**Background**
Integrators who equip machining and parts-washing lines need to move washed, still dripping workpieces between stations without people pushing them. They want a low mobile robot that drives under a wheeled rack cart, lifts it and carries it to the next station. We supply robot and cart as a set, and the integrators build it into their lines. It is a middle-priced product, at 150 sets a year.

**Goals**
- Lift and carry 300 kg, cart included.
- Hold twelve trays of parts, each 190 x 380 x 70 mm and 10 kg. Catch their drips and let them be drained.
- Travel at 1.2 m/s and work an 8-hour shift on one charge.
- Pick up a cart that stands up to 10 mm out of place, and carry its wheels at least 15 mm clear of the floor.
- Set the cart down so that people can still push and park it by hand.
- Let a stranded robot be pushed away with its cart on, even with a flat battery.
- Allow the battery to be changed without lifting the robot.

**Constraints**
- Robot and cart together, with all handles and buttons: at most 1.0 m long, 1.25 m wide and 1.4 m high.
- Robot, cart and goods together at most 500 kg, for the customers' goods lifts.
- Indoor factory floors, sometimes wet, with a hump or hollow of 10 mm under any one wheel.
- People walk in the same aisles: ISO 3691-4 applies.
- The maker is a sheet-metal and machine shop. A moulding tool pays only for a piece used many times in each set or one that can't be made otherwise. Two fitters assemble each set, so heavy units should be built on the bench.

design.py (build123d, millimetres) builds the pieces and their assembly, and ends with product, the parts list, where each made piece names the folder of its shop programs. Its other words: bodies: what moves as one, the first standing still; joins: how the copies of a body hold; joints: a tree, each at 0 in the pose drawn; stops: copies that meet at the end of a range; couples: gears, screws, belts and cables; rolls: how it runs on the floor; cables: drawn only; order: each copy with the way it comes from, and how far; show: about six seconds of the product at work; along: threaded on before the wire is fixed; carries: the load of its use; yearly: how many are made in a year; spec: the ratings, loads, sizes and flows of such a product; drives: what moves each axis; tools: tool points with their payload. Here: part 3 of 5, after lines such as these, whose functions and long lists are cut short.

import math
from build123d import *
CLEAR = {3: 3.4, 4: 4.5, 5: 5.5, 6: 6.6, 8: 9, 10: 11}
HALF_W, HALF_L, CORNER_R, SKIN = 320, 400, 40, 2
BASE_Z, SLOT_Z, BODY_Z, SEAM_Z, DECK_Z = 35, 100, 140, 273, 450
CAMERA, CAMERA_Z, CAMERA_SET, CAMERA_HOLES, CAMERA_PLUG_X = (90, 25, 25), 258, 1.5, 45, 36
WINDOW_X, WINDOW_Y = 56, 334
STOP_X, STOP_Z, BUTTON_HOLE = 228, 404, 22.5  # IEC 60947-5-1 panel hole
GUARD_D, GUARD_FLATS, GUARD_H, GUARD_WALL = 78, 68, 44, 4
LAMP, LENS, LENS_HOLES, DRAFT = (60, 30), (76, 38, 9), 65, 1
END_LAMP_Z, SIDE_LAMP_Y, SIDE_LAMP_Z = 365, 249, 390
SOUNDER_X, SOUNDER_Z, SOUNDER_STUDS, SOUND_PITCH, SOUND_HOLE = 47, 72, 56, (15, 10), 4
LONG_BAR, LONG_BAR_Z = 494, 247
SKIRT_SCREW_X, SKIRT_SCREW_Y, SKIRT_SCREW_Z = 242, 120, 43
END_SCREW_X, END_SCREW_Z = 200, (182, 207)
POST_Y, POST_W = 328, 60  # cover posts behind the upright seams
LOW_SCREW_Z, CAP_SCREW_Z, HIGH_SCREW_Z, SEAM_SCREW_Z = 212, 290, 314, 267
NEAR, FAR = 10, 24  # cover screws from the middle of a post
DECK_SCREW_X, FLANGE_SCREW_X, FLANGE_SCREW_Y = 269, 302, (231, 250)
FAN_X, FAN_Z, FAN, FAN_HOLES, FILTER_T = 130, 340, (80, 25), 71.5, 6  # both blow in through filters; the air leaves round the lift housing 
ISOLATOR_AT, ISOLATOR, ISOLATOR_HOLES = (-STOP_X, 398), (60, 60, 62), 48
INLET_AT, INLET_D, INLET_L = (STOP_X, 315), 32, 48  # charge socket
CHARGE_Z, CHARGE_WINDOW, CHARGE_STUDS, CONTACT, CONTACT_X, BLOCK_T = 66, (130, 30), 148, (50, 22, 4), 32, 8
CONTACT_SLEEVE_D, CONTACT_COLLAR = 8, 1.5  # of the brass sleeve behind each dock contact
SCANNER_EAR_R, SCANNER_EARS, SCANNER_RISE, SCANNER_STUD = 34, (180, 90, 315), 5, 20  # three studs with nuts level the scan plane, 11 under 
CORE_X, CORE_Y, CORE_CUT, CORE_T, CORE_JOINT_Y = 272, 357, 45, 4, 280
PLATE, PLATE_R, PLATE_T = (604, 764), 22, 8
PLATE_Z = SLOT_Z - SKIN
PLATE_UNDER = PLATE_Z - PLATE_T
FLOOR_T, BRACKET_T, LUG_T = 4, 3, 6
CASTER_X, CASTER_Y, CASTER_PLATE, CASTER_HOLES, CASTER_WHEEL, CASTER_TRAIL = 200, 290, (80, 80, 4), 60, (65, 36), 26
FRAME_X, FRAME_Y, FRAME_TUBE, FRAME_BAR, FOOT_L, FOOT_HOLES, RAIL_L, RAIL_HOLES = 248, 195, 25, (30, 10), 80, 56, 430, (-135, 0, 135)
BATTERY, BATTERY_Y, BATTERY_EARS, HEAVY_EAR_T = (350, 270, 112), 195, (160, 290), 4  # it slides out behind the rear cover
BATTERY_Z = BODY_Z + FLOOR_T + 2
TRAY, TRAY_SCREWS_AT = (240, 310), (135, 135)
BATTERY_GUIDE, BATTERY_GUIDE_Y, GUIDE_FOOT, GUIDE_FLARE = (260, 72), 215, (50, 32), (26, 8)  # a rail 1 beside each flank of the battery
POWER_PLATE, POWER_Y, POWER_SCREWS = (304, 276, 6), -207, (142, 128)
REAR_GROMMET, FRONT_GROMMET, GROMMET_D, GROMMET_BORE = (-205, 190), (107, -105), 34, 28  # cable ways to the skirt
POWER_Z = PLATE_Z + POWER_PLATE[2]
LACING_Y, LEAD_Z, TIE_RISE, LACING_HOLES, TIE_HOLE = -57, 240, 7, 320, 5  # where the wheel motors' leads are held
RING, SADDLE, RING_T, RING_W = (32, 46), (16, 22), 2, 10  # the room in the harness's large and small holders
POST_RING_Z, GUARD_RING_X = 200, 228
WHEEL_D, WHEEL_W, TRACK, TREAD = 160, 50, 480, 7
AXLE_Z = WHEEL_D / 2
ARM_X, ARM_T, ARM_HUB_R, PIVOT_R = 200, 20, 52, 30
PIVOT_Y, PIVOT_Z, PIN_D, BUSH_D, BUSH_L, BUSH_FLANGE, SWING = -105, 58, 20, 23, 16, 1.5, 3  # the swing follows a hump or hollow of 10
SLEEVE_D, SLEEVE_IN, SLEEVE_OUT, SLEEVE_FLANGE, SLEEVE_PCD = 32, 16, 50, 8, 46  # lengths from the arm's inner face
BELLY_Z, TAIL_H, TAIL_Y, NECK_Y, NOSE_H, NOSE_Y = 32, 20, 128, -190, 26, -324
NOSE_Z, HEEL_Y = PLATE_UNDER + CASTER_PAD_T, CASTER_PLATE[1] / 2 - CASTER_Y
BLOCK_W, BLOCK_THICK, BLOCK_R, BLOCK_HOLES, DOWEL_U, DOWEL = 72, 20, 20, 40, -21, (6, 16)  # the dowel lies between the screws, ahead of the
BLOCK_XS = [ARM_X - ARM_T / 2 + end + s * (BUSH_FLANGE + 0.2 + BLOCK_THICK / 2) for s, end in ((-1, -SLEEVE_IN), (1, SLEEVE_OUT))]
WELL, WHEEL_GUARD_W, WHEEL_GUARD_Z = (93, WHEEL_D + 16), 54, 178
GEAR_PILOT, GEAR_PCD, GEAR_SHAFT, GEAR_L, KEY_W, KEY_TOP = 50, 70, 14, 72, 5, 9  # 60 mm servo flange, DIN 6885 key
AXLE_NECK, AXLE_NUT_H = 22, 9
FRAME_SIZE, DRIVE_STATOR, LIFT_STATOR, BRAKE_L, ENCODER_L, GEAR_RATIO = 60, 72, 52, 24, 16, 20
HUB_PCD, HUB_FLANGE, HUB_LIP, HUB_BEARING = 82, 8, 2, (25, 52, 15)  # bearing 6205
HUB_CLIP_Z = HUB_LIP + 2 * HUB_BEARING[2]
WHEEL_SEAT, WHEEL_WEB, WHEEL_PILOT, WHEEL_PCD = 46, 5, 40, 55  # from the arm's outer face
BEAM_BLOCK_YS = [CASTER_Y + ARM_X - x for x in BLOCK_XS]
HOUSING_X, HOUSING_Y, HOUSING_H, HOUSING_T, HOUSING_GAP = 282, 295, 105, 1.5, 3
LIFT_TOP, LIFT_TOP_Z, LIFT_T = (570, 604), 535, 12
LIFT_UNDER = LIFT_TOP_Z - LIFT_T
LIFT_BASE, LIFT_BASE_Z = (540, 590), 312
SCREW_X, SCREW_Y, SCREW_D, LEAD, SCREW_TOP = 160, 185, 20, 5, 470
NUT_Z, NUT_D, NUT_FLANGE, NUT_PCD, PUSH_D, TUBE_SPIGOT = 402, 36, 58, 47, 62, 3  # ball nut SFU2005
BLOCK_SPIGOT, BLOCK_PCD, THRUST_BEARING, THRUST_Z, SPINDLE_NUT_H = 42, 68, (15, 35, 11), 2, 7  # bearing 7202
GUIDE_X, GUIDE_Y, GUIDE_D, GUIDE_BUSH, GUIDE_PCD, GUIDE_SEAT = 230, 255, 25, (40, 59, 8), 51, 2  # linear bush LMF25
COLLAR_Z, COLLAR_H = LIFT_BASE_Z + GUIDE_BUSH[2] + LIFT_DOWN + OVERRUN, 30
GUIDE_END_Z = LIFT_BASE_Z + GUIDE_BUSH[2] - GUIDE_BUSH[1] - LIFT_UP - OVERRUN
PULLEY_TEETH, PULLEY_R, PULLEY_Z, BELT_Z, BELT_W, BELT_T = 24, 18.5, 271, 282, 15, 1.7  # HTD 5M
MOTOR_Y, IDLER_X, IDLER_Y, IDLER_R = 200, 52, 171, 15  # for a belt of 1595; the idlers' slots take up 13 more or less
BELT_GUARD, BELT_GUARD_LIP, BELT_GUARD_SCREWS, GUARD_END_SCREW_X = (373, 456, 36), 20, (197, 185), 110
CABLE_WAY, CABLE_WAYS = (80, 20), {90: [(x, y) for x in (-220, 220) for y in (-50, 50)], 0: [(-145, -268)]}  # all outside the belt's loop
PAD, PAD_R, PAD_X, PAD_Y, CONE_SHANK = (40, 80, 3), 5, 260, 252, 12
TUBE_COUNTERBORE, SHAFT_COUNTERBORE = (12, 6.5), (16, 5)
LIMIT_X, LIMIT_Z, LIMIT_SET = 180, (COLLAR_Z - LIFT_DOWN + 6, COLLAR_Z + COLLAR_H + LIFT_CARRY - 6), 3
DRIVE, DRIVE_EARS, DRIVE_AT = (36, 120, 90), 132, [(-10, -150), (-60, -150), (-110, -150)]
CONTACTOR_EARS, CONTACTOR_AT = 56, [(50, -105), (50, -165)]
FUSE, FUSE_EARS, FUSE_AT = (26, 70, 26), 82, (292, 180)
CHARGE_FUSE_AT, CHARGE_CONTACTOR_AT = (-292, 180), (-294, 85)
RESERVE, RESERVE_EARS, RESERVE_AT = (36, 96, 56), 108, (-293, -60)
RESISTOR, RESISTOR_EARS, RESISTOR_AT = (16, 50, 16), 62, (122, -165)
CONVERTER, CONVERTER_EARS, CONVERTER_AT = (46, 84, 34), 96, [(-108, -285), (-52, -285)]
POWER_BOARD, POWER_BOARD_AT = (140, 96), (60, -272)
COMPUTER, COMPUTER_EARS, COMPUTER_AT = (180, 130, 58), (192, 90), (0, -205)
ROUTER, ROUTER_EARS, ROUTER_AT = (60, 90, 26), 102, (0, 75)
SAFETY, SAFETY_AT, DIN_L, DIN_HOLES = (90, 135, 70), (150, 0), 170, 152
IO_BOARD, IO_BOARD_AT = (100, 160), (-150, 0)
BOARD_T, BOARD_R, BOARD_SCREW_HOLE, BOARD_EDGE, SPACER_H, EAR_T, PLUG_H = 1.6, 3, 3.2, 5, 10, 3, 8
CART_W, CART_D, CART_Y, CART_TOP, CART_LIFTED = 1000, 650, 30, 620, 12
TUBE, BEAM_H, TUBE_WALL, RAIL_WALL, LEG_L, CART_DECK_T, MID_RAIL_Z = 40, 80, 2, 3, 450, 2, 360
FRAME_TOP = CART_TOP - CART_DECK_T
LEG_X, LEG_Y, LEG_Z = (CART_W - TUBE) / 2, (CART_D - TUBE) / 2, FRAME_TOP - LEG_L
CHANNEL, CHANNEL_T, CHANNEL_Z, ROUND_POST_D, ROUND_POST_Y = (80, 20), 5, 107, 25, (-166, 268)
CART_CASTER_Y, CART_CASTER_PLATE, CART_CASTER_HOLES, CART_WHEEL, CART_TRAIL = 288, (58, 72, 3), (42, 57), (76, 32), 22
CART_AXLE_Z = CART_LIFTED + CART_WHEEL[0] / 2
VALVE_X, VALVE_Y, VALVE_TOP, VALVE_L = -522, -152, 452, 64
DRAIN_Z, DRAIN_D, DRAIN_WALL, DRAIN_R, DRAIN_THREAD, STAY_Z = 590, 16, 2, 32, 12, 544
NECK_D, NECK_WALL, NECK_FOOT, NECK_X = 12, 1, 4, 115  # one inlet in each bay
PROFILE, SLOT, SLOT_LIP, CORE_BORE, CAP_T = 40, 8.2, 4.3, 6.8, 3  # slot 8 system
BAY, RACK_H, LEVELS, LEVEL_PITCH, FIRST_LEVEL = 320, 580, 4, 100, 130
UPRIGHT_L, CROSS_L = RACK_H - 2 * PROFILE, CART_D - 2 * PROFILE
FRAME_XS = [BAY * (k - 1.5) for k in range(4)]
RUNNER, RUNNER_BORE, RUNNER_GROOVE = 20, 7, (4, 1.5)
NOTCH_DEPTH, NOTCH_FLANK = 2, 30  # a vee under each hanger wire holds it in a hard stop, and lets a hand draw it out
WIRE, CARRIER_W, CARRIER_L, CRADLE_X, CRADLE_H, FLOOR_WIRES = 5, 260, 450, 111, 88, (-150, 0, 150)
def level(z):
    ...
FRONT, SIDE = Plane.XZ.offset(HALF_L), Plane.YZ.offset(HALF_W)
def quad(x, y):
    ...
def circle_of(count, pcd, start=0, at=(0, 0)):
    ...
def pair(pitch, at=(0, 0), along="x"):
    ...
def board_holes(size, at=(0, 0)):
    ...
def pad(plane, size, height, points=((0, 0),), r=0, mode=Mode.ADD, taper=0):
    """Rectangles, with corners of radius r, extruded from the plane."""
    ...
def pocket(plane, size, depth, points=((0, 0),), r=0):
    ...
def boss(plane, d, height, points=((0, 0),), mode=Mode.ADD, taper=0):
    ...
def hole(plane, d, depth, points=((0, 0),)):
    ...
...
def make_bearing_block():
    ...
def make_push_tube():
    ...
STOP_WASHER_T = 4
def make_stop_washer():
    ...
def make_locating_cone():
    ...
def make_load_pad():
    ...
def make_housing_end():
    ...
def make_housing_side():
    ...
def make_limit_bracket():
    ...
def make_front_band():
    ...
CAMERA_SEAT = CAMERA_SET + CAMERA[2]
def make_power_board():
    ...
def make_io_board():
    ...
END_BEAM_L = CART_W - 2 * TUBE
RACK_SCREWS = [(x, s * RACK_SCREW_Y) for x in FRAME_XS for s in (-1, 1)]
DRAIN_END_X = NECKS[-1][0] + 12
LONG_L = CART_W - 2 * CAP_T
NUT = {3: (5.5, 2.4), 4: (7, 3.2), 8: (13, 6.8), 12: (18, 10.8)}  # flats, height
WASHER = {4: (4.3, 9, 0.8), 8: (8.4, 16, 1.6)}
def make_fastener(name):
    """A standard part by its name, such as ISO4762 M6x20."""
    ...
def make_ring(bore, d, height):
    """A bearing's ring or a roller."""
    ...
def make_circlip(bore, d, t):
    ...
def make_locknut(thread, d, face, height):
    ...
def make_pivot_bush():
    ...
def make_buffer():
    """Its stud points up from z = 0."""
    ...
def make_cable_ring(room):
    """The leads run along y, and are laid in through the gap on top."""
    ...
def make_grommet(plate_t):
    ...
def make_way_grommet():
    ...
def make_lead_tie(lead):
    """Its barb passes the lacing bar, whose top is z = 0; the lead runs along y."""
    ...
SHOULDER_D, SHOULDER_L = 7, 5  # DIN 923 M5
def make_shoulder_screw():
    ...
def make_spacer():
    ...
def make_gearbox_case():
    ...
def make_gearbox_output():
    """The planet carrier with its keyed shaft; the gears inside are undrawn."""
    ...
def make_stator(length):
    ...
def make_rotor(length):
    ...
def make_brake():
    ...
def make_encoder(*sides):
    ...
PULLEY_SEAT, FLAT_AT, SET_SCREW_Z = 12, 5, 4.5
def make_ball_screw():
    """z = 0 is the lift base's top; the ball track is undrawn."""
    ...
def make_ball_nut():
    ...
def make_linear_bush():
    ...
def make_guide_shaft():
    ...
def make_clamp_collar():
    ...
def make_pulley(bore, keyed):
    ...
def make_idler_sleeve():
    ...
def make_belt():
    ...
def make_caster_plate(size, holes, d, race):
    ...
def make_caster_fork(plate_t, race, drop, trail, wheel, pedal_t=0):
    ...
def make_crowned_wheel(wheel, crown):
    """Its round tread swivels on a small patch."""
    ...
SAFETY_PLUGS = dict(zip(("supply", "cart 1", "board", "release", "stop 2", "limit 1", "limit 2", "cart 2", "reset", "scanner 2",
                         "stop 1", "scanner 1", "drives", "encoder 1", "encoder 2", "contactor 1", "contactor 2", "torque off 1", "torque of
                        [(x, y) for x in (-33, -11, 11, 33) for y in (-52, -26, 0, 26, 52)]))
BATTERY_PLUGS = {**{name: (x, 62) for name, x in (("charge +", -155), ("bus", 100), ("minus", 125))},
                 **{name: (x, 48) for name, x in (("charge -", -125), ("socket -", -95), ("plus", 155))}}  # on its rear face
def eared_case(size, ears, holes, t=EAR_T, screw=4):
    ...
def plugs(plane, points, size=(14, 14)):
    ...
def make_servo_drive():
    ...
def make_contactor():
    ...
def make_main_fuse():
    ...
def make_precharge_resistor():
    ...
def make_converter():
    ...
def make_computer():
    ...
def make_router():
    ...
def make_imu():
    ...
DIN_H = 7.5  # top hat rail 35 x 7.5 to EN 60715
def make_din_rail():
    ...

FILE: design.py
def make_safety_controller():
    with BuildPart() as part:
        pad(level(3), SAFETY, SAFETY[2] - 3, r=2)
        pocket(level(DIN_H), (35, SAFETY[1]), 1)
        pocket(level(DIN_H), (32, SAFETY[1]), DIN_H)
        pocket(level(SAFETY[2]), (SAFETY[0], 1), 2, [(0, y) for y in (-39, -13, 13, 39)])
        plugs(level(SAFETY[2]), SAFETY_PLUGS.values(), (12, 18))
    return part.part


def make_battery():
    with BuildPart() as part:
        eared_case(BATTERY, (BATTERY_EARS[0] + 40, TRAY[1]), BATTERY_HEELS, HEAVY_EAR_T, 6)
        slot_cut(level(HEAVY_EAR_T), 28, SHOULDER_D + 1, HEAVY_EAR_T, [(x, y - 9) for x, y in BATTERY_TOES], 90)  # they slide under the shoulder screws
        for x, y in BATTERY_TOES:
            prism(Plane.XY, [(x - 9, -TRAY[1] / 2), (x + 9, -TRAY[1] / 2), (x, y + 2)], HEAVY_EAR_T, Mode.SUBTRACT)
        plugs(Plane.XZ.offset(-BATTERY[1] / 2 - PLUG_H), BATTERY_PLUGS.values(), (20, 16))
        pocket(Plane.ZX.offset(BATTERY[1] / 2), (30, 110), 25, [(BATTERY[2] - 22, x) for x in (-100, 100)], r=8)  # grips
    return part.part


def make_reserve_battery():
    with BuildPart() as part:
        eared_case(RESERVE, (16, RESERVE_EARS + 12), pair(RESERVE_EARS, along="y"))
        plugs(level(RESERVE[2]), [(0, 0)])
    return part.part


SCANNER_H, SCANNER_PLUGS = 48, {"safety": (-10, 0), "data": (10, 0)}


def make_scanner():
    """It hangs head down; its flange bears at z = 0."""
    with BuildPart() as part:
        turned([*((d, z - SCANNER_RISE) for d, z in ((0, -40), (32, -40), (35, -38), (35, -33), (40, -4))), (40, 0), (54, 0), (54, SCANNER_H), (0, SCANNER_H)])
        for (x, y), turn in zip(SCANNER_HOLES, SCANNER_EARS):
            with BuildSketch():
                with Locations((x * 0.8, y * 0.8)):
                    SlotCenterToCenter(0.4 * SCANNER_EAR_R, 11, rotation=turn)
            extrude(amount=4)
        hole(level(4), CLEAR[4], 4, SCANNER_HOLES)
        boss(level(SCANNER_H), 12, PLUG_H, list(SCANNER_PLUGS.values()))
    return part.part


def make_camera():
    """Its back bears at z = 0."""
    with BuildPart() as part:
        with BuildSketch():
            SlotOverall(CAMERA[0], CAMERA[1])
        extrude(amount=CAMERA[2])
        fillet(part.edges().group_by(Axis.Z)[-1], 1.5)
        hole(level(CAMERA[2]), 9, 0.8, [(x, 0) for x in (-29, -12, 21, 34)])
        pocket(level(CAMERA[2]), (8, 12), 0.8, [(6, 0)], r=1)
        hole(Plane.YX, 3, 4.5, pair(CAMERA_HOLES, along="y"))
        boss(Plane.XY, 10, -PLUG_H, [(CAMERA_PLUG_X, 0)])
    return part.part


def make_antenna():
    with BuildPart() as part:
        pad(Plane.XY, (90, 32), -8, r=6)
    return part.part


def make_sounder():
    with BuildPart() as part:
        pad(Plane.XY, (48, 32), -16, r=6)
        pad(Plane.XY, (SOUNDER_STUDS + 9, 12), -3, r=3)
        pocket(Plane.XY, (44, 28), 2, r=5)
        hole(Plane.XY, CLEAR[3], 3, pair(SOUNDER_STUDS))
    return part.part


def make_fan():
    size, deep = FAN
    with BuildPart() as part:
        pad(Plane.XY, (size, size), -deep, r=4)
        hole(Plane.XY, size - 4, deep)
        boss(Plane.XY, 32, -deep)
        pad(Plane.XY, (size - 2, 3), -3)
        pad(Plane.XY, (3, size - 2), -3)
        with Locations(*[Rot(0, 0, k * 360 / 7) * Pos(25, 0, -deep / 2 - 1) * Rot(35, 0, 0) for k in range(7)]):
            Box(21, 18, 1.2)
        hole(Plane.XY, 4.2, deep, quad(FAN_HOLES / 2, FAN_HOLES / 2))
    return part.part


def make_fan_filter():
    """The frame and its grid; the mat is undrawn."""
    with BuildPart() as part:
        pad(Plane.XY, (FAN[0], FAN[0]), -FILTER_T, r=4)
        hole(Plane.XY, FAN[0] - 4, FILTER_T)
        for size in ((FAN[0] - 2, 2), (2, FAN[0] - 2)):
            pad(level(-FILTER_T), size, 2)
        hole(Plane.XY, CLEAR[5], FILTER_T, quad(FAN_HOLES / 2, FAN_HOLES / 2))
    return part.part


FAN_GUARD_T = 1.6


def make_fan_guard():
    eyes = quad(FAN_HOLES / 2, FAN_HOLES / 2)
    with BuildPart() as part:
        with BuildSketch():
            for d in range(78, 10, -14):
                Circle(d / 2)
                Circle(d / 2 - FAN_GUARD_T, mode=Mode.SUBTRACT)
            for turn in (45, -45):
                Rectangle(FAN_HOLES * math.sqrt(2), FAN_GUARD_T, rotation=turn)
            with Locations(*eyes):
                Circle(4.25)
                Circle(2.5, mode=Mode.SUBTRACT)
        extrude(amount=-FAN_GUARD_T)
    return part.part


def make_limit_sensor():
    """M12 x 1 barrel, with its face at z = 0."""
    with BuildPart() as part:
        turned([(0, 0), (12, 0), (12, -40), (9, -40), (9, -46), (0, -46)])
    return part.part


# Panel devices with an M22 x 1 barrel: the bezel bears at z = 0.
BARREL, BARREL_L, GUARD_FLOOR, BLOCK_DEPTH = 22, 16, 3, 40
BLOCK_PLUGS = [(-8, -30), (8, -30)]


def make_stop_guard():
    slots = [((-GUARD_D / 2, 0), (GUARD_D / 2, 34)), ((0, -GUARD_D / 2), (26, GUARD_D / 2)), ((0, GUARD_D / 2), (26, GUARD_D / 2))]
    with BuildPart() as part:
        for z, inset, mode in ((0, 0, Mode.ADD), (18, GUARD_WALL, Mode.SUBTRACT)):
            with BuildSketch(level(z)):
                Circle(GUARD_D / 2 - inset)
                Rectangle(GUARD_D, GUARD_FLATS - 2 * inset, mode=Mode.INTERSECT)
            extrude(amount=GUARD_H - z, mode=mode)
        hole(level(18), 56, 18 - GUARD_FLOOR)
        for (at, size), depth in zip(slots, (26, 20, 12)):
            pocket(level(GUARD_H), size, depth, [at])
        hole(level(GUARD_FLOOR), BUTTON_HOLE, GUARD_FLOOR)
    return part.part


STOP_HEAD, RESET_HEAD, STROKE = 10, 8, 4


def make_button_head(height):
    """Bezel and barrel; a chamber inside ends the plunger's stroke."""
    floor = height - STROKE - (0 if height == STOP_HEAD else 3)
    with BuildPart() as part:
        turned([(12, -BARREL_L), (BARREL, -BARREL_L), (BARREL, 0), (30, 0), (30, height - 1), (28, height), (BARREL, height), (BARREL, floor), (12, floor),
                (12, -2), (16, -2), (16, -4 - STROKE), (12, -4 - STROKE)])
    return part.part


def plunger(tip, neck):
    return [(0, tip), (11.9, tip), (11.9, -4), (15.9, -4), (15.9, -2), (11.9, -2), (11.9, neck), (BARREL - 0.1, neck)]


def make_stop_button():
    with BuildPart() as part:
        turned([*plunger(STROKE - GUARD_FLOOR - SKIN - BARREL_L, STOP_HEAD), (BARREL - 0.1, 15), (40, 15), (40, 26), (30, 27), (28, 26.4), (0, 27)], (10,), 3)
    return part.part


def make_reset_button():
    with BuildPart() as part:
        turned([*plunger(STROKE - SKIN - BARREL_L, RESET_HEAD - 3), (BARREL - 0.1, RESET_HEAD - 1), (0, RESET_HEAD - 0.5)])
    return part.part


def rotary_head(bezel):
    turned([(12, -BARREL_L), (BARREL, -BARREL_L), (BARREL, 0), (bezel, 0), (bezel, 4), (12, 4), (12, -1.95), (16, -1.95), (16, -4.05), (12, -4.05)])


def make_isolator_head():
    with BuildPart() as part:
        pad(Plane.XY, (ISOLATOR[0] + 4, ISOLATOR[1] + 4), 4, r=4)
        hole(level(4), BARREL, 4)
        rotary_head(30)
        hole(level(4), CLEAR[4], 4, quad(ISOLATOR_HOLES / 2, ISOLATOR_HOLES / 2))
    return part.part


def make_isolator_knob():
    with BuildPart() as part:
        turned([*plunger(-SKIN - BARREL_L + 0.1, 4.05), (50, 4.05), (46, 8), (0, 8)])
        pad(level(8), (12, 44), 18, r=4)
        boss(Plane.YZ.offset(-6), 7, 12, [(12, 17)], Mode.SUBTRACT)  # for a padlock
    return part.part


ISOLATOR_PLUGS, ISOLATOR_THREAD = [(-15, -44), (15, -44)], 10


def make_isolator_switch():
    with BuildPart() as part:
        pad(Plane.XY, ISOLATOR, -ISOLATOR[2], r=3)
        boss(Plane.XZ.offset(-ISOLATOR[1] / 2), 15, -PLUG_H, ISOLATOR_PLUGS)
        hole(Plane.XY, BUTTON_HOLE, BARREL_L + 2)
        hole(Plane.XY, 4, ISOLATOR_THREAD, quad(ISOLATOR_HOLES / 2, ISOLATOR_HOLES / 2))
    return part.part


def make_release_head():
    with BuildPart() as part:
        rotary_head(30)
    return part.part


def make_release_key():
    with BuildPart() as part:
        turned([*plunger(-SKIN - BARREL_L + 0.1, 4.05), (BARREL - 0.1, 8), (0, 8)])
        pad(level(8), (2.5, 20), 18, r=1)
    return part.part


def make_charge_socket():
    with BuildPart() as part:
        turned([(0, -BARREL_L), (INLET_D, -BARREL_L), (INLET_D, 0), (42, 0), (42, 10), (39, 12), (INLET_D, 12), (INLET_D, 10.5), (0, 10.5)])
    return part.part


INLET_PLUGS = pair(18)


def make_socket_terminals():
    with BuildPart() as part:
        boss(Plane.XY, 42, PLUG_H - INLET_L)
        boss(level(-INLET_L), 12, PLUG_H, INLET_PLUGS)
        hole(Plane.XY, INLET_D, BARREL_L)
    return part.part


def make_panel_block():
    """The ring nut and terminal body behind the panel, which it meets at z = 0."""
    with BuildPart() as part:
        boss(Plane.XY, 30, -16)
        pad(level(-16), (32, 32), 16 - BLOCK_DEPTH, r=2)
        boss(Plane.XZ.offset(-16), 11, -PLUG_H, BLOCK_PLUGS)
        hole(Plane.XY, BARREL, 16)
    return part.part


VALVE_STEM = 22


def make_valve_body():
    """The stem points toward -x, half way down from the inlet at z = 0."""
    stem = Plane.ZY
    with BuildPart() as part:
        hexagon(Plane.XY, 26, -14)
        hexagon(level(-VALVE_L), 26, 14)
        turned([(0, -14), (24, -14), (30, -20), (30, 20 - VALVE_L), (24, 14 - VALVE_L), (0, 14 - VALVE_L)])
        boss(level(-VALVE_L), 24, -24)
        boss(stem, 16, VALVE_STEM, [(-VALVE_L / 2, 0)])
        boss(stem, 8, VALVE_STEM + 9, [(-VALVE_L / 2, 0)])
        hexagon(Plane(origin=(-VALVE_STEM - 3, 0, -VALVE_L / 2), z_dir=(-1, 0, 0)), 12, 5)
        hole(Plane.XY, DRAIN_D - 2 * DRAIN_WALL, VALVE_L + 24)
        hole(Plane.XY, DRAIN_D, DRAIN_THREAD + 2)
    return part.part


def make_valve_lever():
    with BuildPart() as part:
        fold(across(16), [(-1.5, -9), (-1.5, 22), (-24, 30), (-24, 85)], 3, 2, 16)
        hole(Plane.YZ, 8.05, 3)
    return part.part


# ---------------------------------------------------------------- places of all copies, by piece
UP, DOWN, LEFT, RIGHT, FORE, AFT = (0, 0, 1), (0, 0, -1), (1, 0, 0), (-1, 0, 0), (0, -1, 0), (0, 1, 0)
HERE, FLIP, ROUND = Location(), Rot(180, 0, 0), Rot(0, 0, 180)


def aim(origin, z_dir, x_dir=None):
    return Plane(origin=origin, x_dir=x_dir, z_dir=z_dir).location


def on(place, points, z=0, then=HERE):
    place = place.location if isinstance(place, Plane) else place
    return [place * Pos(u, v, z) * then for u, v in points]


def above(points, z, then=HERE):
    return on(HERE, points, z, then)


def each(places, *inner):
    return [place * spot for place in places for spot in inner]


def both(places):
    """The front and the rear, or the left and the right."""
    return each([HERE, ROUND], *places)


def rear(places):
    return each([ROUND], *places)


def lifted(z):
    return Pos(0, 0, z)


HUBS = [aim((s * (ARM_X + ARM_T / 2), 0, AXLE_Z), (s, 0, 0), UP) for s in (1, -1)]
DRIVE_MOTORS = each(HUBS, lifted(-ARM_T))
LIFT_MOTOR = aim((0, MOTOR_Y, LIFT_BASE_Z), DOWN, FORE)
GEARMOTORS = [*DRIVE_MOTORS, LIFT_MOTOR]
STATOR_LENGTHS = (DRIVE_STATOR, DRIVE_STATOR, LIFT_STATOR)
BRAKES = [place * lifted(-GEAR_L - length) for place, length in zip(GEARMOTORS, STATOR_LENGTHS)]
ENCODERS = each(BRAKES, lifted(-BRAKE_L))
PINS = [aim((s * (BLOCK_XS[0] - BLOCK_THICK / 2), PIVOT_Y, PIVOT_Z), (s, 0, 0)) for s in (1, -1)] + [aim((0, BEAM_BLOCK_YS[0] + BLOCK_THICK / 2, PIVOT_Z), FORE)]
SLEEVES = [aim((s * (ARM_X - ARM_T / 2), PIVOT_Y, PIVOT_Z), (s, 0, 0), UP) for s in (1, -1)] + [aim((0, CASTER_Y + ARM_T / 2, PIVOT_Z), FORE, UP)]
LIFT_BASE_UNDER, FLOOR_Z = LIFT_BASE_Z - LIFT_T, BODY_Z + FLOOR_T
BATTERY_PLACE = Pos(0, BATTERY_Y, BATTERY_Z)
ROBOT_CASTERS = above(CASTERS, PLATE_UNDER)
CASTER_DROP = PLATE_UNDER - CASTER_WHEEL[0] / 2
SPINDLES, BUSHES = above(SCREWS, LIFT_BASE_Z), above(GUIDES, LIFT_BASE_Z)
MOTOR_PULLEY = Pos(0, MOTOR_Y, PULLEY_Z) * Rot(0, 0, -90)
SCANNERS = both([Pos(CORE_X, -CORE_Y, FLOOR_Z + SCANNER_RISE)])
SCANNER_POSTS = [p for place in SCANNERS for p in on(place, SCANNER_HOLES)]
LAMP_PLACES = [*both(on(FRONT, BASE_END_LAMPS, -SKIN)), *both(on(SIDE, BASE_SIDE_LAMPS, -SKIN)), *both(on(FRONT, [(0, END_LAMP_Z)], -SKIN)), *both(on(SIDE, SIDE_LAMPS, -SKIN))]
STOPS = both(on(FRONT, [(STOP_X, STOP_Z)]))
RELEASE, RESET, ISOLATOR_PLACE, INLET = ([place] for place in rear(on(FRONT, [*SWITCHES, ISOLATOR_AT, INLET_AT])))
BEHIND = lifted(-SKIN) * ROUND
CHARGE_BLOCK = ROUND * on(FRONT, [(0, CHARGE_Z)], -SKIN)[0]
CAMERA_PLACE = on(FRONT, [(0, CAMERA_Z)], -CAMERA_SEAT)[0]
LIMITS = [aim((GUIDE_X - 25, -GUIDE_Y, z), LEFT) for z in LIMIT_Z]
BOARD_SPACERS = above(board_holes(POWER_BOARD, POWER_BOARD_AT), POWER_Z) + above(board_holes(IO_BOARD, IO_BOARD_AT), LIFT_BASE_Z)

CART_SENSOR_PLACES = above(CART_SENSORS, LIFT_TOP_Z + 1)  # 2 under a seated cart's dock beams


def holders(table, z, then=HERE):
    return [place for turn, points in table.items() for place in above(points, z, Rot(0, 0, turn) * then)]


FRAME_POSTS = [Pos(x, y, PLATE_Z + FRAME_BAR[1]) * (ROUND if x > 0 else HERE) for x, y in FRAME_FEET]
RING_PLACES = {
    "Lift ring": holders(BASE_RINGS, LIFT_BASE_Z), "Lift saddle": holders(BASE_SADDLES, LIFT_BASE_Z),
    "Frame ring": [*each(FRAME_POSTS, aim((FRAME_TUBE / 2, 0, POST_RING_Z - PLATE_Z - FRAME_BAR[1]), LEFT, UP)), *above(pair(2 * GUARD_RING_X), WHEEL_GUARD_Z),
                   *above(SOUNDER_RINGS, PLATE_Z, FLIP)],
    "Skirt saddle": holders(SKIRT_SADDLES, PLATE_UNDER, FLIP),
}

CART = Pos(0, CART_Y, 0)
CART_SIDES = each([CART], HERE, ROUND)
CART_LEGS = each(CART_SIDES, *above(pair(2 * LEG_Y, (LEG_X, 0), "y"), LEG_Z))
CHANNEL_UNDER = CHANNEL_Z - CHANNEL_T
CART_CASTERS = each(CART_SIDES, *above(pair(2 * CART_CASTER_Y, (LEG_X, 0), "y"), CHANNEL_UNDER, ROUND))
CART_DROP = CHANNEL_UNDER - CART_AXLE_Z
RACK_ZS = (CART_TOP + PROFILE / 2, CART_TOP + RACK_H - PROFILE / 2)
LONG_MEMBERS = [CART * aim((-LONG_L / 2, y, z), LEFT, AFT) for z in RACK_ZS for y in (-LEG_Y, LEG_Y)]
SHELVES = [CART * Pos(BAY * (bay - 1), 0, CART_TOP + FIRST_LEVEL + k * LEVEL_PITCH) for bay in range(3) for k in range(LEVELS)]
RUNNER_SIDES = each(SHELVES, HERE, ROUND)
BAY_X = (BAY - PROFILE) / 2
CARRIERS = each(SHELVES, lifted(RUNNER / 2 - NOTCH_DEPTH + WIRE / 2 / math.cos(math.radians(NOTCH_FLANK))))


def lengthwise(x, z):
    return aim((x, -CROSS_L / 2, z), AFT, RIGHT)


def end_screws(members, length):
    return each(members, lifted(-SLOT_LIP) * FLIP, lifted(length + SLOT_LIP))


SIDE_BEAMS = each(CART_SIDES, lengthwise(LEG_X, FRAME_TOP - BEAM_H / 2))
CROSS_MEMBERS = [CART * lengthwise(x, z) for x in FRAME_XS for z in RACK_ZS]
UPRIGHTS = [CART * Pos(x, y, CART_TOP + PROFILE) for x in FRAME_XS for y in (-LEG_Y, 0, LEG_Y)]

AT = {
    "Chassis plate": [lifted(PLATE_Z)], "Core end": both([lifted(PLATE_Z)]), "Core side": both([aim((CORE_X - CORE_T, 0, (PLATE_Z + BODY_Z) / 2), LEFT, AFT)]),
    "Body floor": [lifted(BODY_Z)], "Cover post": both(above(pair(2 * POST_Y, along="y"), 0)), "Deck rail": both([Pos(FLANGE_SCREW_X, 0, DECK_Z - SKIN)]),
    "Cover tab": both(on(FRONT, pair(2 * END_SCREW_X, (0, BODY_Z + FLOOR_T)), -SKIN)),
    "Skirt bracket": both(above(pair(2 * SKIRT_SCREW_X, (0, SKIN - HALF_L)), 0, Rot(0, 0, -90)) + above(pair(2 * SKIRT_SCREW_Y, (HALF_W - SKIN, 0), "y"), 0)),
    "Caster plate": ROBOT_CASTERS, "Caster fork": ROBOT_CASTERS, "Caster wheel": each(ROBOT_CASTERS, aim((0, CASTER_TRAIL, -CASTER_DROP), LEFT)),
    "Caster bolt": above(CASTER_BOLTS, PLATE_UNDER - CASTER_PLATE[2], FLIP), "Grommet": above([REAR_GROMMET], PLATE_Z), "Sounder grommet": above([FRONT_GROMMET], POWER_Z),
    "Wheel guard": both([Pos(TRACK / 2, 0, 0) * Rot(0, 0, 90)]),

    "Battery guide": [Pos(s * (BATTERY[0] / 2 + 1), BATTERY_GUIDE_Y, PLATE_Z) * Rot(0, 0, s * 90) for s in (1, -1)],
    **RING_PLACES, "Lift ring screw": each(RING_PLACES["Lift ring"] + RING_PLACES["Lift saddle"], lifted(RING_T)),
    "Ring screw": each(RING_PLACES["Frame ring"] + RING_PLACES["Skirt saddle"], lifted(RING_T)),
    "Frame foot": above(FRAME_FEET, PLATE_Z), "Frame post": FRAME_POSTS, "Frame rail": both([Pos(FRAME_X, 0, LIFT_BASE_UNDER)]),
    "Foot screw": above(FOOT_SCREWS, PLATE_UNDER, FLIP), "Rail screw": above(RAIL_SCREWS, LIFT_BASE_Z),
    "Battery tray": [Pos(0, BATTERY_Y, 0)], "Tray screw": above(TRAY_SCREWS, PLATE_Z + LUG_T), "Shoulder screw": on(BATTERY_PLACE, BATTERY_TOES),
    "Battery": [BATTERY_PLACE], "Battery screw": on(BATTERY_PLACE, BATTERY_HEELS, HEAVY_EAR_T),
    "Main fuse": above([FUSE_AT], FLOOR_Z), "Charge fuse": above([CHARGE_FUSE_AT], FLOOR_Z), "Fuse screw": above(FUSE_SCREWS, FLOOR_Z + HEAVY_EAR_T),
    "Charge contactor": above([CHARGE_CONTACTOR_AT], FLOOR_Z, Rot(0, 0, -90)), "Reserve battery": above([RESERVE_AT], FLOOR_Z), "Floor unit screw": above(FLOOR_UNIT_SCREWS, FLOOR_Z + EAR_T),
    "Lacing bar": [Pos(0, LACING_Y, 0)], "Lacing bar screw": above(LACING_SCREWS, PLATE_Z + SKIN),
    **{f"{lead} lead tie": above(pair(2 * x, (0, LACING_Y)), LEAD_Z - TIE_RISE) for lead, x in LEAD_XS.items()},

    "Arm": [aim((s * ARM_X, 0, AXLE_Z), LEFT, AFT) for s in (1, -1)], "Caster beam": [aim((0, CASTER_Y, PIVOT_Z), FORE, LEFT)],
    "Pivot sleeve": SLEEVES, "Sleeve screw": [p for place in SLEEVES for p in on(place, circle_of(4, SLEEVE_PCD, 45), -SLEEVE_FLANGE, FLIP)],
    "Pivot bush": each(SLEEVES, lifted(SLEEVE_OUT), lifted(-SLEEVE_IN) * FLIP),
    "Pivot block": [aim((x, y, PLATE_UNDER), LEFT, AFT) for x, y in ARM_BLOCKS] + [aim((x, y, PLATE_UNDER), AFT, RIGHT) for x, y in BEAM_BLOCKS],
    "Pivot pin": PINS, "Pin clip": each(PINS, lifted(PIN_GRIP + 0.05)),
    "Pivot screw": above(PIVOT_SCREWS, PLATE_Z), "Pivot dowel": above(DOWELS, PLATE_Z - DOWEL[1] - 1), "Pin set screw": above(PIVOT_BLOCKS, PIVOT_Z - PIN_RUN / 2 - 10, FLIP),
    "Caster pad": above(FRONT_PADS, PLATE_UNDER) + above(REAR_PADS, PLATE_UNDER, Rot(0, 0, 90)), "Pad screw": above(PAD_SCREWS, NOSE_Z + NOSE_H),
    "Droop buffer": above(DROOP_BUFFERS, PLATE_UNDER), "Bump buffer": above(BUMP_BUFFERS, PLATE_UNDER), "Beam buffer": above(BEAM_BUFFERS, PLATE_UNDER),
    "Hub housing": HUBS, "Hub screw": [p for hub in HUBS for p in on(hub, circle_of(4, HUB_PCD, 45), HUB_FLANGE)],
    "Hub bearing outer": each(HUBS, lifted(HUB_LIP), lifted(HUB_LIP + HUB_BEARING[2])), "Hub bearing inner": each(HUBS, lifted(HUB_LIP), lifted(HUB_LIP + HUB_BEARING[2])),
    "Hub clip": each(HUBS, lifted(HUB_CLIP_Z)), "Axle": HUBS, "Axle nut": each(HUBS, lifted(HUB_LIP - AXLE_NUT_H)), "Wheel rim": HUBS, "Tyre": HUBS,
    "Wheel screw": [p for wheel in HUBS for p in on(wheel, circle_of(6, WHEEL_PCD), WEB_OUT)],
    "Drive gearbox": DRIVE_MOTORS, "Drive output": DRIVE_MOTORS, "Drive stator": DRIVE_MOTORS, "Drive rotor": DRIVE_MOTORS, "Drive brake": BRAKES[:2], "Drive encoder": ENCODERS[:2],
    "Gearbox screw": [p for place in GEARMOTORS for p in on(place, circle_of(4, GEAR_PCD), -8, FLIP)],

    "Lift base": [lifted(LIFT_BASE_Z)], "Bearing block": SPINDLES, "Block screw": above(BLOCK_SCREWS, LIFT_BASE_Z + 8),
    "Thrust bearing outer": each(SPINDLES, lifted(THRUST_Z), lifted(THRUST_Z + THRUST_BEARING[2])), "Thrust bearing inner": each(SPINDLES, lifted(THRUST_Z), lifted(THRUST_Z + THRUST_BEARING[2])),
    "Block clip": each(SPINDLES, lifted(THRUST_CLIP_Z)), "Ball screw": SPINDLES, "Spindle nut": each(SPINDLES, lifted(THRUST_Z - SPINDLE_NUT_H)),
    "Ball nut": above(SCREWS, NUT_Z), "Push tube": above(SCREWS, NUT_Z), "Nut screw": above(NUT_SCREWS, NUT_Z - 10, FLIP), "Tube screw": above(NUT_SCREWS, LIFT_TOP_Z - TUBE_COUNTERBORE[1]),
    "Screw pulley": above(SCREWS, PULLEY_Z), "Pulley set screw": above(SCREWS, PULLEY_Z, aim((FLAT_AT + 8, 0, SET_SCREW_Z), LEFT)),
    "Motor pulley": [MOTOR_PULLEY], "Key set screw": [MOTOR_PULLEY * aim((KEY_TOP + 5, 0, SET_SCREW_Z), LEFT)], "Belt": [lifted(BELT_Z)],
    "Idler sleeve": above(IDLERS, BELT_Z - 4), "Idler roller": above(IDLERS, BELT_Z - 2), "Idler bolt": above(IDLERS, BELT_Z - 4, FLIP),
    "Idler washer": above(IDLERS, LIFT_BASE_Z), "Idler nut": above(IDLERS, LIFT_BASE_Z + WASHER[8][2]),
    "Belt guard": [lifted(LIFT_BASE_UNDER)], "Guard end": both([Pos(0, BELT_GUARD[1] / 2, LIFT_BASE_UNDER) * Rot(0, 0, 90)]),
    "Guard screw": above(quad(*BELT_GUARD_SCREWS) + GUARD_END_SCREWS, LIFT_BASE_UNDER - HOUSING_T, FLIP),
    "Way grommet": [place for turn, points in CABLE_WAYS.items() for place in above(points, LIFT_BASE_Z, Rot(0, 0, turn))],
    "Lift gearbox": [LIFT_MOTOR], "Lift output": [LIFT_MOTOR], "Lift stator": [LIFT_MOTOR], "Lift rotor": [LIFT_MOTOR], "Lift brake": BRAKES[2:], "Lift encoder": ENCODERS[2:],
    "Linear bush": BUSHES, "Bush screw": above(BUSH_SCREWS, LIFT_BASE_Z + GUIDE_BUSH[2] - 5), "Guide shaft": above(GUIDES, GUIDE_END_Z), "Stop collar": above(GUIDES, COLLAR_Z),
    "Stop washer": above(GUIDES, GUIDE_END_Z - STOP_WASHER_T), "Stop screw": above(GUIDES, GUIDE_END_Z - STOP_WASHER_T, FLIP), "Shaft screw": above(GUIDES, LIFT_TOP_Z - SHAFT_COUNTERBORE[1]),
    "Lift top": [lifted(LIFT_TOP_Z)], "Load pad": above(quad(PAD_X, PAD_Y), LIFT_TOP_Z), "Locating cone": above(CONES, LIFT_TOP_Z),
    "Cone washer": above(CONES, LIFT_UNDER, FLIP), "Cone screw": above(CONES, LIFT_UNDER - STOP_WASHER_T, FLIP),
    "Cart sensor": CART_SENSOR_PLACES, "Cart sensor nut": above(CART_SENSORS, LIFT_UNDER, FLIP),
    "Housing end": both([Pos(0, -HOUSING_Y, LIFT_UNDER) * Rot(0, 0, -90)]), "Housing side": both([Pos(HOUSING_X, 0, LIFT_UNDER)]), "Housing screw": above(HOUSING_SCREWS, LIFT_UNDER - HOUSING_T, FLIP),
    "Limit bracket": [Pos(LIMIT_X, -GUIDE_Y, LIFT_BASE_Z)], "Limit screw": above(LIMIT_SCREWS, LIFT_BASE_Z + SKIN), "Limit sensor": LIMITS,
    "Sensor nut": [aim((LIMIT_X + u, -GUIDE_Y, z), way) for z in LIMIT_Z for u, way in ((0, RIGHT), (SKIN, LEFT))],

    "Power plate": [Pos(0, POWER_Y, PLATE_Z)], "Power plate screw": above(POWER_PLATE_SCREWS, POWER_Z),
    "Servo drive": above(DRIVE_AT, POWER_Z), "Contactor": above(CONTACTOR_AT, POWER_Z), "Precharge resistor": above([RESISTOR_AT], POWER_Z),
    "Converter 24 V": above(CONVERTER_AT[:1], POWER_Z), "Converter 12 V": above(CONVERTER_AT[1:], POWER_Z), "Power unit screw": above(POWER_UNIT_SCREWS, POWER_Z + EAR_T),
    "Power board": above([POWER_BOARD_AT], POWER_Z + SPACER_H), "IO board": above([IO_BOARD_AT], LIFT_BASE_Z + SPACER_H),
    "Board spacer": BOARD_SPACERS, "Board screw": each(BOARD_SPACERS, lifted(SPACER_H + BOARD_T)),
    "Computer": above([COMPUTER_AT], LIFT_BASE_Z), "Router": above([ROUTER_AT], LIFT_BASE_Z), "Inertial sensor": [lifted(LIFT_BASE_Z)], "Control unit screw": above(CONTROL_UNIT_SCREWS, LIFT_BASE_Z + EAR_T),
    "DIN rail": above([SAFETY_AT], LIFT_BASE_Z), "DIN rail screw": above(pair(DIN_HOLES, SAFETY_AT, "y"), LIFT_BASE_Z + 1), "Safety controller": above([SAFETY_AT], LIFT_BASE_Z),
    "Scanner": SCANNERS, "Scanner stud": each(SCANNER_POSTS, lifted(SCANNER_STUD - SCANNER_RISE - FLOOR_T)),
    "Levelling nut": each(SCANNER_POSTS, lifted(-NUT[4][1])), "Scanner nut": each(SCANNER_POSTS, lifted(4)),

    "Front band": [HERE], "Rear band": [ROUND], "Base lid": both([HERE]), "Base side": both([HERE]), "Front cover": [HERE], "Rear cover": [ROUND], "Front panel": [HERE],
    "Upper cover": [HERE], "Switch cover": [ROUND], "End deck": both([HERE]), "Antenna window": both([HERE]), "Upper side": both([HERE]), "Lower side": both([HERE]), "Camera bezel": [HERE],
    "Cover screw": both(on(FRONT, SKIRT_END_SCREWS + PANEL_SCREWS + END_SCREWS) + on(SIDE, SKIRT_SIDE_SCREWS + UPPER_SIDE_SCREWS + LOWER_SIDE_SCREWS) + above(FLANGE_SCREWS + DECK_SCREWS, DECK_Z)
                        + on(SIDE, [p for z in (LOW_SCREW_Z, CAP_SCREW_Z) for p in pair(2 * (POST_Y + NEAR), (0, z))])),
    "Lid screw": above(LID_SCREWS, SLOT_Z),
    "Short bar": both(on(SIDE, SHORT_BARS)), "Long bar": both(on(SIDE, [(0, LONG_BAR_Z)])),
    "Short bar screw": both(on(SIDE, SHORT_BAR_HOLES, -SKIN, FLIP)), "Long bar screw": both(on(SIDE, LONG_BAR_HOLES, -SKIN, FLIP)),
    "Lamp lens": LAMP_PLACES, "Lamp board": each(LAMP_PLACES, lifted(-LENS[2] - BOARD_T)), "Lamp screw": [p for place in LAMP_PLACES for p in on(place, pair(LENS_HOLES), -LENS[2] - BOARD_T, FLIP)],
    "Sounder": on(FRONT, SOUNDERS, -SKIN), "Sounder stud": on(FRONT, SOUNDER_STUD_HOLES, 0, FLIP), "Sounder nut": on(FRONT, SOUNDER_STUD_HOLES, -SKIN - 3, FLIP),
    "Contact block": [CHARGE_BLOCK], "Block stud": on(CHARGE_BLOCK, pair(CHARGE_STUDS), SKIN, FLIP), "Block nut": on(CHARGE_BLOCK, pair(CHARGE_STUDS), -BLOCK_T, FLIP),
    "Charge contact": on(CHARGE_BLOCK, pair(2 * CONTACT_X), SKIN + 1), "Contact screw": on(CHARGE_BLOCK, pair(2 * CONTACT_X), SKIN + 1), "Contact sleeve": on(CHARGE_BLOCK, pair(2 * CONTACT_X)),
    "Contact nut": on(CHARGE_BLOCK, pair(2 * CONTACT_X), -BLOCK_T - CONTACT_COLLAR, FLIP),
    "Ring lug": on(CHARGE_BLOCK, pair(2 * CONTACT_X), -BLOCK_T - CONTACT_COLLAR - NUT[4][1]), "Lug nut": on(CHARGE_BLOCK, pair(2 * CONTACT_X), -BLOCK_T - CONTACT_COLLAR - NUT[4][1] - WASHER[4][2], FLIP),
    "Depth camera": [CAMERA_PLACE], "Camera screw": on(CAMERA_PLACE, pair(CAMERA_HOLES), -3, FLIP),
    "Antenna": both([Pos(0, -(HALF_L + WINDOW_Y) / 2, DECK_Z - 2 * SKIN)]),
    "Stop guard": STOPS, "Stop head": each(STOPS, lifted(GUARD_FLOOR)), "Stop button": each(STOPS, lifted(GUARD_FLOOR)), "Stop contacts": each(STOPS, BEHIND),
    "Charge socket": INLET, "Socket terminals": each(INLET, BEHIND), "Reset head": RESET, "Reset button": RESET, "Reset contacts": each(RESET, BEHIND),
    "Isolator head": ISOLATOR_PLACE, "Isolator knob": ISOLATOR_PLACE, "Isolator switch": each(ISOLATOR_PLACE, BEHIND), "Isolator screw": rear(on(FRONT, ISOLATOR_SCREWS, 4)),
    "Release head": RELEASE, "Release key": RELEASE, "Release contacts": each(RELEASE, BEHIND),
    "Fan filter": rear(on(FRONT, FANS, -SKIN)), "Fan": rear(on(FRONT, FANS, -SKIN - FILTER_T)), "Fan screw": rear(on(FRONT, FAN_SCREWS)),
    "Fan guard": rear(on(FRONT, FANS, -SKIN - FILTER_T - FAN[1])), "Fan guard screw": rear(on(FRONT, FAN_SCREWS, -SKIN - FILTER_T - FAN[1] - FAN_GUARD_T, FLIP)),

    "Cart leg": CART_LEGS, "Leg plug": CART_LEGS, "Cart rail": each(CART_SIDES, lengthwise(LEG_X, LEG_Z + TUBE / 2), lengthwise(LEG_X, MID_RAIL_Z)),
    "Side beam": SIDE_BEAMS[:1], "Drain beam": SIDE_BEAMS[1:], "Dock beam": each(CART_SIDES, lengthwise(SCREW_X, FRAME_TOP - BEAM_H / 2)),
    "Bearer beam": each(CART_SIDES, lengthwise(PAD_X, FRAME_TOP - BEAM_H / 2)),
    "End beam": each(CART_SIDES, aim((-END_BEAM_L / 2, -LEG_Y, FRAME_TOP - BEAM_H / 2), LEFT, AFT)), "Cart deck": [CART * lifted(CART_TOP)],
    "Round post": each(CART_SIDES, *above([(LEG_X, y) for y in ROUND_POST_Y], CHANNEL_Z)), "Caster channel": each(CART_SIDES, Pos(LEG_X, 0, CHANNEL_Z)),
    "Cart caster plate": CART_CASTERS, "Cart caster fork": CART_CASTERS, "Cart wheel": each(CART_CASTERS, aim((0, CART_TRAIL, -CART_DROP), LEFT)),
    "Brake pedal": each(CART_CASTERS, aim((-CART_WHEEL[1] / 2 - 3.55, CART_TRAIL, -CART_DROP), RIGHT, FORE)),
    "Cart caster screw": [p for side in CART_SIDES for p in on(side * Pos(LEG_X, 0), CART_CASTER_BOLTS, CHANNEL_UNDER - CART_CASTER_PLATE[2], FLIP)],
    "Drain pipe": [Pos(0, VALVE_Y, DRAIN_Z)], "Drain neck": above(NECKS, DRAIN_Z + NECK_FOOT), "Drain cap": [aim((DRAIN_END_X, VALVE_Y, DRAIN_Z), LEFT)], "Pipe stay": [Pos(VALVE_X, VALVE_Y, STAY_Z)],
    "Valve body": [Pos(VALVE_X, VALVE_Y, VALVE_TOP)], "Valve lever": [Pos(VALVE_X - VALVE_STEM, VALVE_Y, VALVE_TOP - VALVE_L / 2)],
    "Drip grate": [CART * lifted(CART_TOP)],

    "Long member": LONG_MEMBERS, "Cross member": CROSS_MEMBERS, "Upright": UPRIGHTS, "End cap": each(LONG_MEMBERS, FLIP, lifted(LONG_L)),
    "Cross screw": end_screws(CROSS_MEMBERS, CROSS_L), "Upright screw": end_screws(UPRIGHTS, UPRIGHT_L),
    "Rack nut": on(CART, RACK_SCREWS, CART_TOP + SLOT_LIP, FLIP), "Rack screw": on(CART, RACK_SCREWS, FRAME_TOP - TUBE_WALL, FLIP),
    "Runner": each(RUNNER_SIDES, aim((RUNNER / 2 - BAY_X, CART_D / 2, 0), FORE, LEFT)),
    "Runner screw": each(RUNNER_SIDES, *(aim((RUNNER - BAY_X, y, 0), LEFT, AFT) for y in (-LEG_Y, LEG_Y))),
    "Runner nut": each(RUNNER_SIDES, *(aim((-BAY_X - SLOT_LIP, y, 0), LEFT, AFT) for y in (-LEG_Y, LEG_Y))),
    "Cradle wire": each(CARRIERS, *above(pair(2 * CRADLE_X), 0)), "Hanger wire": each(CARRIERS, *above(pair(CARRIER_L, along="y"), 0, Rot(0, 90, 0))),
    "Guide wire": each(CARRIERS, *above(pair(2 * (CRADLE_X + WIRE)), -WIRE, Rot(90, 0, 0))),
    "Floor wire": each(CARRIERS, *above([(0, y) for y in FLOOR_WIRES], 1.5 * WIRE - CRADLE_H, Rot(0, 90, 0))),
}

# Machine screws without a locking nut get medium threadlocker; tapping screws, and the two brass nuts jammed on each ring lug, stay dry.
FASTENERS = {
    "Caster bolt": "ISO4762 M8x12", "Foot screw": "ISO4762 M8x16", "Rail screw": "ISO4762 M8x20", "Tray screw": "ISO4762 M6x12", "Battery screw": "ISO4762 M6x10",
    "Fuse screw": "ISO4762 M4x8", "Lacing bar screw": "ISO4762 M6x10", "Floor unit screw": "ISO4762 M4x8", "Guard screw": "ISO4762 M4x10",
    "Pivot screw": "ISO4762 M8x20", "Pivot dowel": f"ISO2338 {DOWEL[0]}x{DOWEL[1]}", "Pin set screw": "ISO4026 M5x10", "Sleeve screw": "ISO4762 M6x20", "Pad screw": "ISO4762 M8x35",
    "Ring screw": "ISO7380 M4x8", "Lift ring screw": "ISO7380 M4x10", "Cart sensor nut": "ISO4035 M12x1", "Isolator screw": "ISO7380 M4x12", "Lid screw": "ISO7380 M3x8",
    "Hub screw": "ISO4762 M6x20", "Wheel screw": "ISO7380 M6x12", "Gearbox screw": "ISO4762 M5x16",
    "Block screw": "ISO4762 M5x16", "Nut screw": "ISO4762 M6x20", "Tube screw": "ISO4762 M6x20", "Pulley set screw": "ISO4026 M4x8", "Key set screw": "ISO4026 M4x5",
    "Idler bolt": "ISO4762 M8x45", "Idler washer": "ISO7089 M8", "Idler nut": "ISO10511 M8", "Bush screw": "ISO4762 M5x12", "Stop screw": "ISO4762 M8x20", "Shaft screw": "ISO7380 M8x20",
    "Cone screw": "ISO4762 M8x20", "Housing screw": "ISO4762 M4x12", "Limit screw": "ISO4762 M4x12", "Sensor nut": "ISO4035 M12x1",
    "Power plate screw": "ISO4762 M6x12", "Power unit screw": "ISO4762 M4x10", "Board screw": "ISO4762 M3x6", "Control unit screw": "ISO4762 M4x12", "DIN rail screw": "ISO4762 M4x10",
    "Scanner stud": f"ROD M4x{SCANNER_STUD}", "Levelling nut": "ISO4032 M4", "Scanner nut": "ISO4032 M4",
    "Cover screw": "ISO7380 M3x6", "Short bar screw": "TAPPING 2.9x8", "Long bar screw": "TAPPING 2.9x8", "Lamp screw": "TAPPING 2.9x8",
    "Sounder stud": "STUD M3x10", "Sounder nut": "ISO10511 M3", "Block stud": "STUD M3x15", "Block nut": "ISO10511 M3", "Contact screw": "ISO10642 M4x20", "Contact nut": "ISO4032 M4",
    "Lug nut": "ISO4032 M4", "Camera screw": "ISO4762 M3x6", "Fan screw": "TAPPING 4.8x19", "Fan guard screw": "TAPPING 4.8x13", "Cart caster screw": "ISO7380 M5x8",
    "Cross screw": "ISO7380 M8x20", "Upright screw": "ISO7380 M8x20", "Rack screw": "ISO4762 M8x16", "Runner screw": "ISO10642 M5x30",
}


def placed(name, piece=None):
    piece = make_fastener(FASTENERS[name]) if piece is None else piece
    return [place * piece for place in AT[name]]


if __name__ == "__main__":
    assembly = Compound(children=[
        *placed("Chassis plate", make_chassis_plate()),  # Chassis plate
        *placed("Core end", make_core_end()),  # Core end
        *placed("Core side", make_core_side()),  # Core side
        *placed("Body floor", make_body_floor()),  # Body floor
        *placed("Cover post", make_cover_post()),  # Cover post
        *placed("Deck rail", make_deck_rail()),  # Deck rail
        *placed("Cover tab", make_cover_tab()),  # Cover tab
        *placed("Skirt bracket", make_skirt_bracket()),  # Skirt bracket
        *placed("Wheel guard", make_wheel_guard()),  # Wheel guard
        *placed("Battery guide", make_battery_guide()),  # Battery guide
        *placed("Caster plate", make_caster_plate(CASTER_PLATE, (CASTER_HOLES, CASTER_HOLES), CLEAR[8], 60)),  # Caster plate
        *placed("Caster fork", make_caster_fork(CASTER_PLATE[2], 60, CASTER_DROP, CASTER_TRAIL, CASTER_WHEEL)),  # Caster fork
        *placed("Caster wheel", make_crowned_wheel(CASTER_WHEEL, 2.5)),  # Caster wheel
        *placed("Caster bolt"),  # Caster bolt
        *placed("Grommet", make_grommet(PLATE_T)),  # Grommet
        *placed("Sounder grommet", make_grommet(POWER_PLATE[2])),  # Sounder grommet
        *placed("Frame ring", make_cable_ring(RING)),  # Frame ring
        *placed("Skirt saddle", make_cable_ring(SADDLE)),  # Skirt saddle
        *placed("Ring screw"),  # Ring screw
        *placed("Frame foot", make_frame_foot()),  # Frame foot
        *placed("Frame post", make_frame_post()),  # Frame post
        *placed("Frame rail", make_frame_rail()),  # Frame rail
        *placed("Foot screw"),  # Foot screw
        *placed("Rail screw"),  # Rail screw
        *placed("Battery tray", make_battery_tray()),  # Battery tray
        *placed("Tray screw"),  # Tray screw
        *placed("Shoulder screw", make_shoulder_screw()),  # Shoulder screw
        *placed("Battery", make_battery()),  # Battery
        *placed("Battery screw"),  # Battery screw
        *placed("Main fuse", make_main_fuse()),  # Main fuse
        *placed("Charge fuse", make_main_fuse()),  # Charge fuse
        *placed("Fuse screw"),  # Fuse screw
        *placed("Charge contactor", make_contactor()),  # Charge contactor
        *placed("Reserve battery", make_reserve_battery()),  # Reserve battery
        *placed("Floor unit screw"),  # Floor unit screw
        *placed("Lacing bar", make_lacing_bar()),  # Lacing bar
        *placed("Lacing bar screw"),  # Lacing bar screw
        *placed("Motor lead tie", make_lead_tie(7)),  # Motor lead tie
        *placed("Brake lead tie", make_lead_tie(4)),  # Brake lead tie
        *placed("Encoder lead tie", make_lead_tie(5)),  # Encoder lead tie
        *placed("Monitor lead tie", make_lead_tie(5)),  # Monitor lead tie
        *placed("Arm", make_arm()),  # Arm
        *placed("Caster beam", make_caster_beam()),  # Caster beam
        *placed("Caster pad", make_caster_pad()),  # Caster pad
        *placed("Pad screw"),  # Pad screw
        *placed("Pivot sleeve", make_pivot_sleeve()),  # Pivot sleeve
        *placed("Sleeve screw"),  # Sleeve screw
        *placed("Pivot bush", make_pivot_bush()),  # Pivot bush
        *placed("Pivot block", make_pivot_block()),  # Pivot block
        *placed("Pivot pin", make_pivot_pin()),  # Pivot pin
        *placed("Pin clip", make_circlip(19, 26, 1.2)),  # Pin clip
        *placed("Pivot screw"),  # Pivot screw
        *placed("Pivot dowel"),  # Pivot dowel
        *placed("Pin set screw"),  # Pin set screw
        *placed("Droop buffer", make_buffer()),  # Droop buffer
        *placed("Bump buffer", make_buffer()),  # Bump buffer
        *placed("Beam buffer", make_buffer()),  # Beam buffer
        *placed("Hub housing", make_hub_housing()),  # Hub housing
        *placed("Hub screw"),  # Hub screw
        *placed("Hub bearing outer", make_ring(34.2, *HUB_BEARING[1:])),  # Hub bearing outer
        *placed("Hub bearing inner", make_ring(HUB_BEARING[0], 33.6, HUB_BEARING[2])),  # Hub bearing inner
        *placed("Hub clip", make_circlip(46, 55, 2)),  # Hub clip
        *placed("Axle", make_axle()),  # Axle
        *placed("Axle nut", make_locknut(25, 38, 32, AXLE_NUT_H)),  # Axle nut
        *placed("Wheel rim", make_wheel_rim()),  # Wheel rim
        *placed("Tyre", make_tyre()),  # Tyre
        *placed("Wheel screw"),  # Wheel screw
        *placed("Drive gearbox", make_gearbox_case()),  # Drive gearbox
        *placed("Drive output", make_gearbox_output()),  # Drive output
        *placed("Drive stator", make_stator(DRIVE_STATOR)),  # Drive stator
        *placed("Drive rotor", make_rotor(DRIVE_STATOR)),  # Drive rotor
        *placed("Drive brake", make_brake()),  # Drive brake
        *placed("Drive encoder", make_encoder(1, -1)),  # Drive encoder
        *placed("Gearbox screw"),  # Gearbox screw
        *placed("Lift base", make_lift_base()),  # Lift base
        *placed("Bearing block", make_bearing_block()),  # Bearing block
        *placed("Block screw"),  # Block screw
        *placed("Thrust bearing outer", make_ring(21.9, *THRUST_BEARING[1:])),  # Thrust bearing outer
        *placed("Thrust bearing inner", make_ring(THRUST_BEARING[0], 21.4, THRUST_BEARING[2])),  # Thrust bearing inner
        *placed("Block clip", make_circlip(30, 37, 1.5)),  # Block clip
        *placed("Ball screw", make_ball_screw()),  # Ball screw
        *placed("Spindle nut", make_locknut(15, 24, 21, SPINDLE_NUT_H)),  # Spindle nut
        *placed("Ball nut", make_ball_nut()),  # Ball nut
        *placed("Push tube", make_push_tube()),  # Push tube
        *placed("Nut screw"),  # Nut screw
        *placed("Tube screw"),  # Tube screw
        *placed("Screw pulley", make_pulley(PULLEY_SEAT, keyed=False)),  # Screw pulley
        *placed("Pulley set screw"),  # Pulley set screw
        *placed("Motor pulley", make_pulley(GEAR_SHAFT, keyed=True)),  # Motor pulley
        *placed("Key set screw"),  # Key set screw
        *placed("Belt", make_belt()),  # Belt
        *placed("Idler sleeve", make_idler_sleeve()),  # Idler sleeve
        *placed("Idler roller", make_ring(14.1, 2 * IDLER_R, BELT_W + 4)),  # Idler roller
        *placed("Idler bolt"),  # Idler bolt
        *placed("Idler washer"),  # Idler washer
        *placed("Idler nut"),  # Idler nut
        *placed("Belt guard", make_belt_guard()),  # Belt guard
        *placed("Guard end", make_guard_end()),  # Guard end
        *placed("Guard screw"),  # Guard screw
        *placed("Way grommet", make_way_grommet()),  # Way grommet
        *placed("Lift ring", make_cable_ring(RING)),  # Lift ring
        *placed("Lift saddle", make_cable_ring(SADDLE)),  # Lift saddle
        *placed("Lift ring screw"),  # Lift ring screw
        *placed("Lift gearbox", make_gearbox_case()),  # Lift gearbox
        *placed("Lift output", make_gearbox_output()),  # Lift output
        *placed("Lift stator", make_stator(LIFT_STATOR)),  # Lift stator
        *placed("Lift rotor", make_rotor(LIFT_STATOR)),  # Lift rotor
        *placed("Lift brake", make_brake()),  # Lift brake
        *placed("Lift encoder", make_encoder(1)),  # Lift encoder
        *placed("Linear bush", make_linear_bush()),  # Linear bush
        *placed("Bush screw"),  # Bush screw
        *placed("Guide shaft", make_guide_shaft()),  # Guide shaft
        *placed("Stop collar", make_clamp_collar()),  # Stop collar
        *placed("Stop washer", make_stop_washer()),  # Stop washer
        *placed("Stop screw"),  # Stop screw
        *placed("Shaft screw"),  # Shaft screw
        *placed("Lift top", make_lift_top()),  # Lift top
        *placed("Load pad", make_load_pad()),  # Load pad
        *placed("Locating cone", make_locating_cone()),  # Locating cone
        *placed("Cone washer", make_stop_washer()),  # Cone washer
        *placed("Cone screw"),  # Cone screw
        *placed("Cart sensor", make_limit_sensor()),  # Cart sensor
        *placed("Cart sensor nut"),  # Cart sensor nut
        *placed("Housing end", make_housing_end()),  # Housing end
        *placed("Housing side", make_housing_side()),  # Housing side
        *placed("Housing screw"),  # Housing screw
        *placed("Limit bracket", make_limit_bracket()),  # Limit bracket
        *placed("Limit screw"),  # Limit screw
        *placed("Limit sensor", make_limit_sensor()),  # Limit sensor
        *placed("Sensor nut"),  # Sensor nut
        *placed("Power plate", make_power_plate()),  # Power plate
        *placed("Power plate screw"),  # Power plate screw
        *placed("Servo drive", make_servo_drive()),  # Servo drive
        *placed("Contactor", make_contactor()),  # Contactor
        *placed("Precharge resistor", make_precharge_resistor()),  # Precharge resistor
        *placed("Converter 24 V", make_converter()),  # Converter 24 V
        *placed("Converter 12 V", make_converter()),  # Converter 12 V
        *placed("Power unit screw"),  # Power unit screw
        *placed("Power board", make_power_board()),  # Power board
        *placed("IO board", make_io_board()),  # IO board
        *placed("Board spacer", make_spacer()),  # Board spacer
        *placed("Board screw"),  # Board screw
        *placed("Computer", make_computer()),  # Computer
        *placed("Router", make_router()),  # Router
        *placed("Inertial sensor", make_imu()),  # Inertial sensor
        *placed("Control unit screw"),  # Control unit screw
        *placed("DIN rail", make_din_rail()),  # DIN rail
        *placed("DIN rail screw"),  # DIN rail screw
        *placed("Safety controller", make_safety_controller()),  # Safety controller
        *placed("Scanner", make_scanner()),  # Scanner
        *placed("Scanner stud"),  # Scanner stud
        *placed("Levelling nut"),  # Levelling nut
        *placed("Scanner nut"),  # Scanner nut
        *placed("Front band", make_front_band()),  # Front band
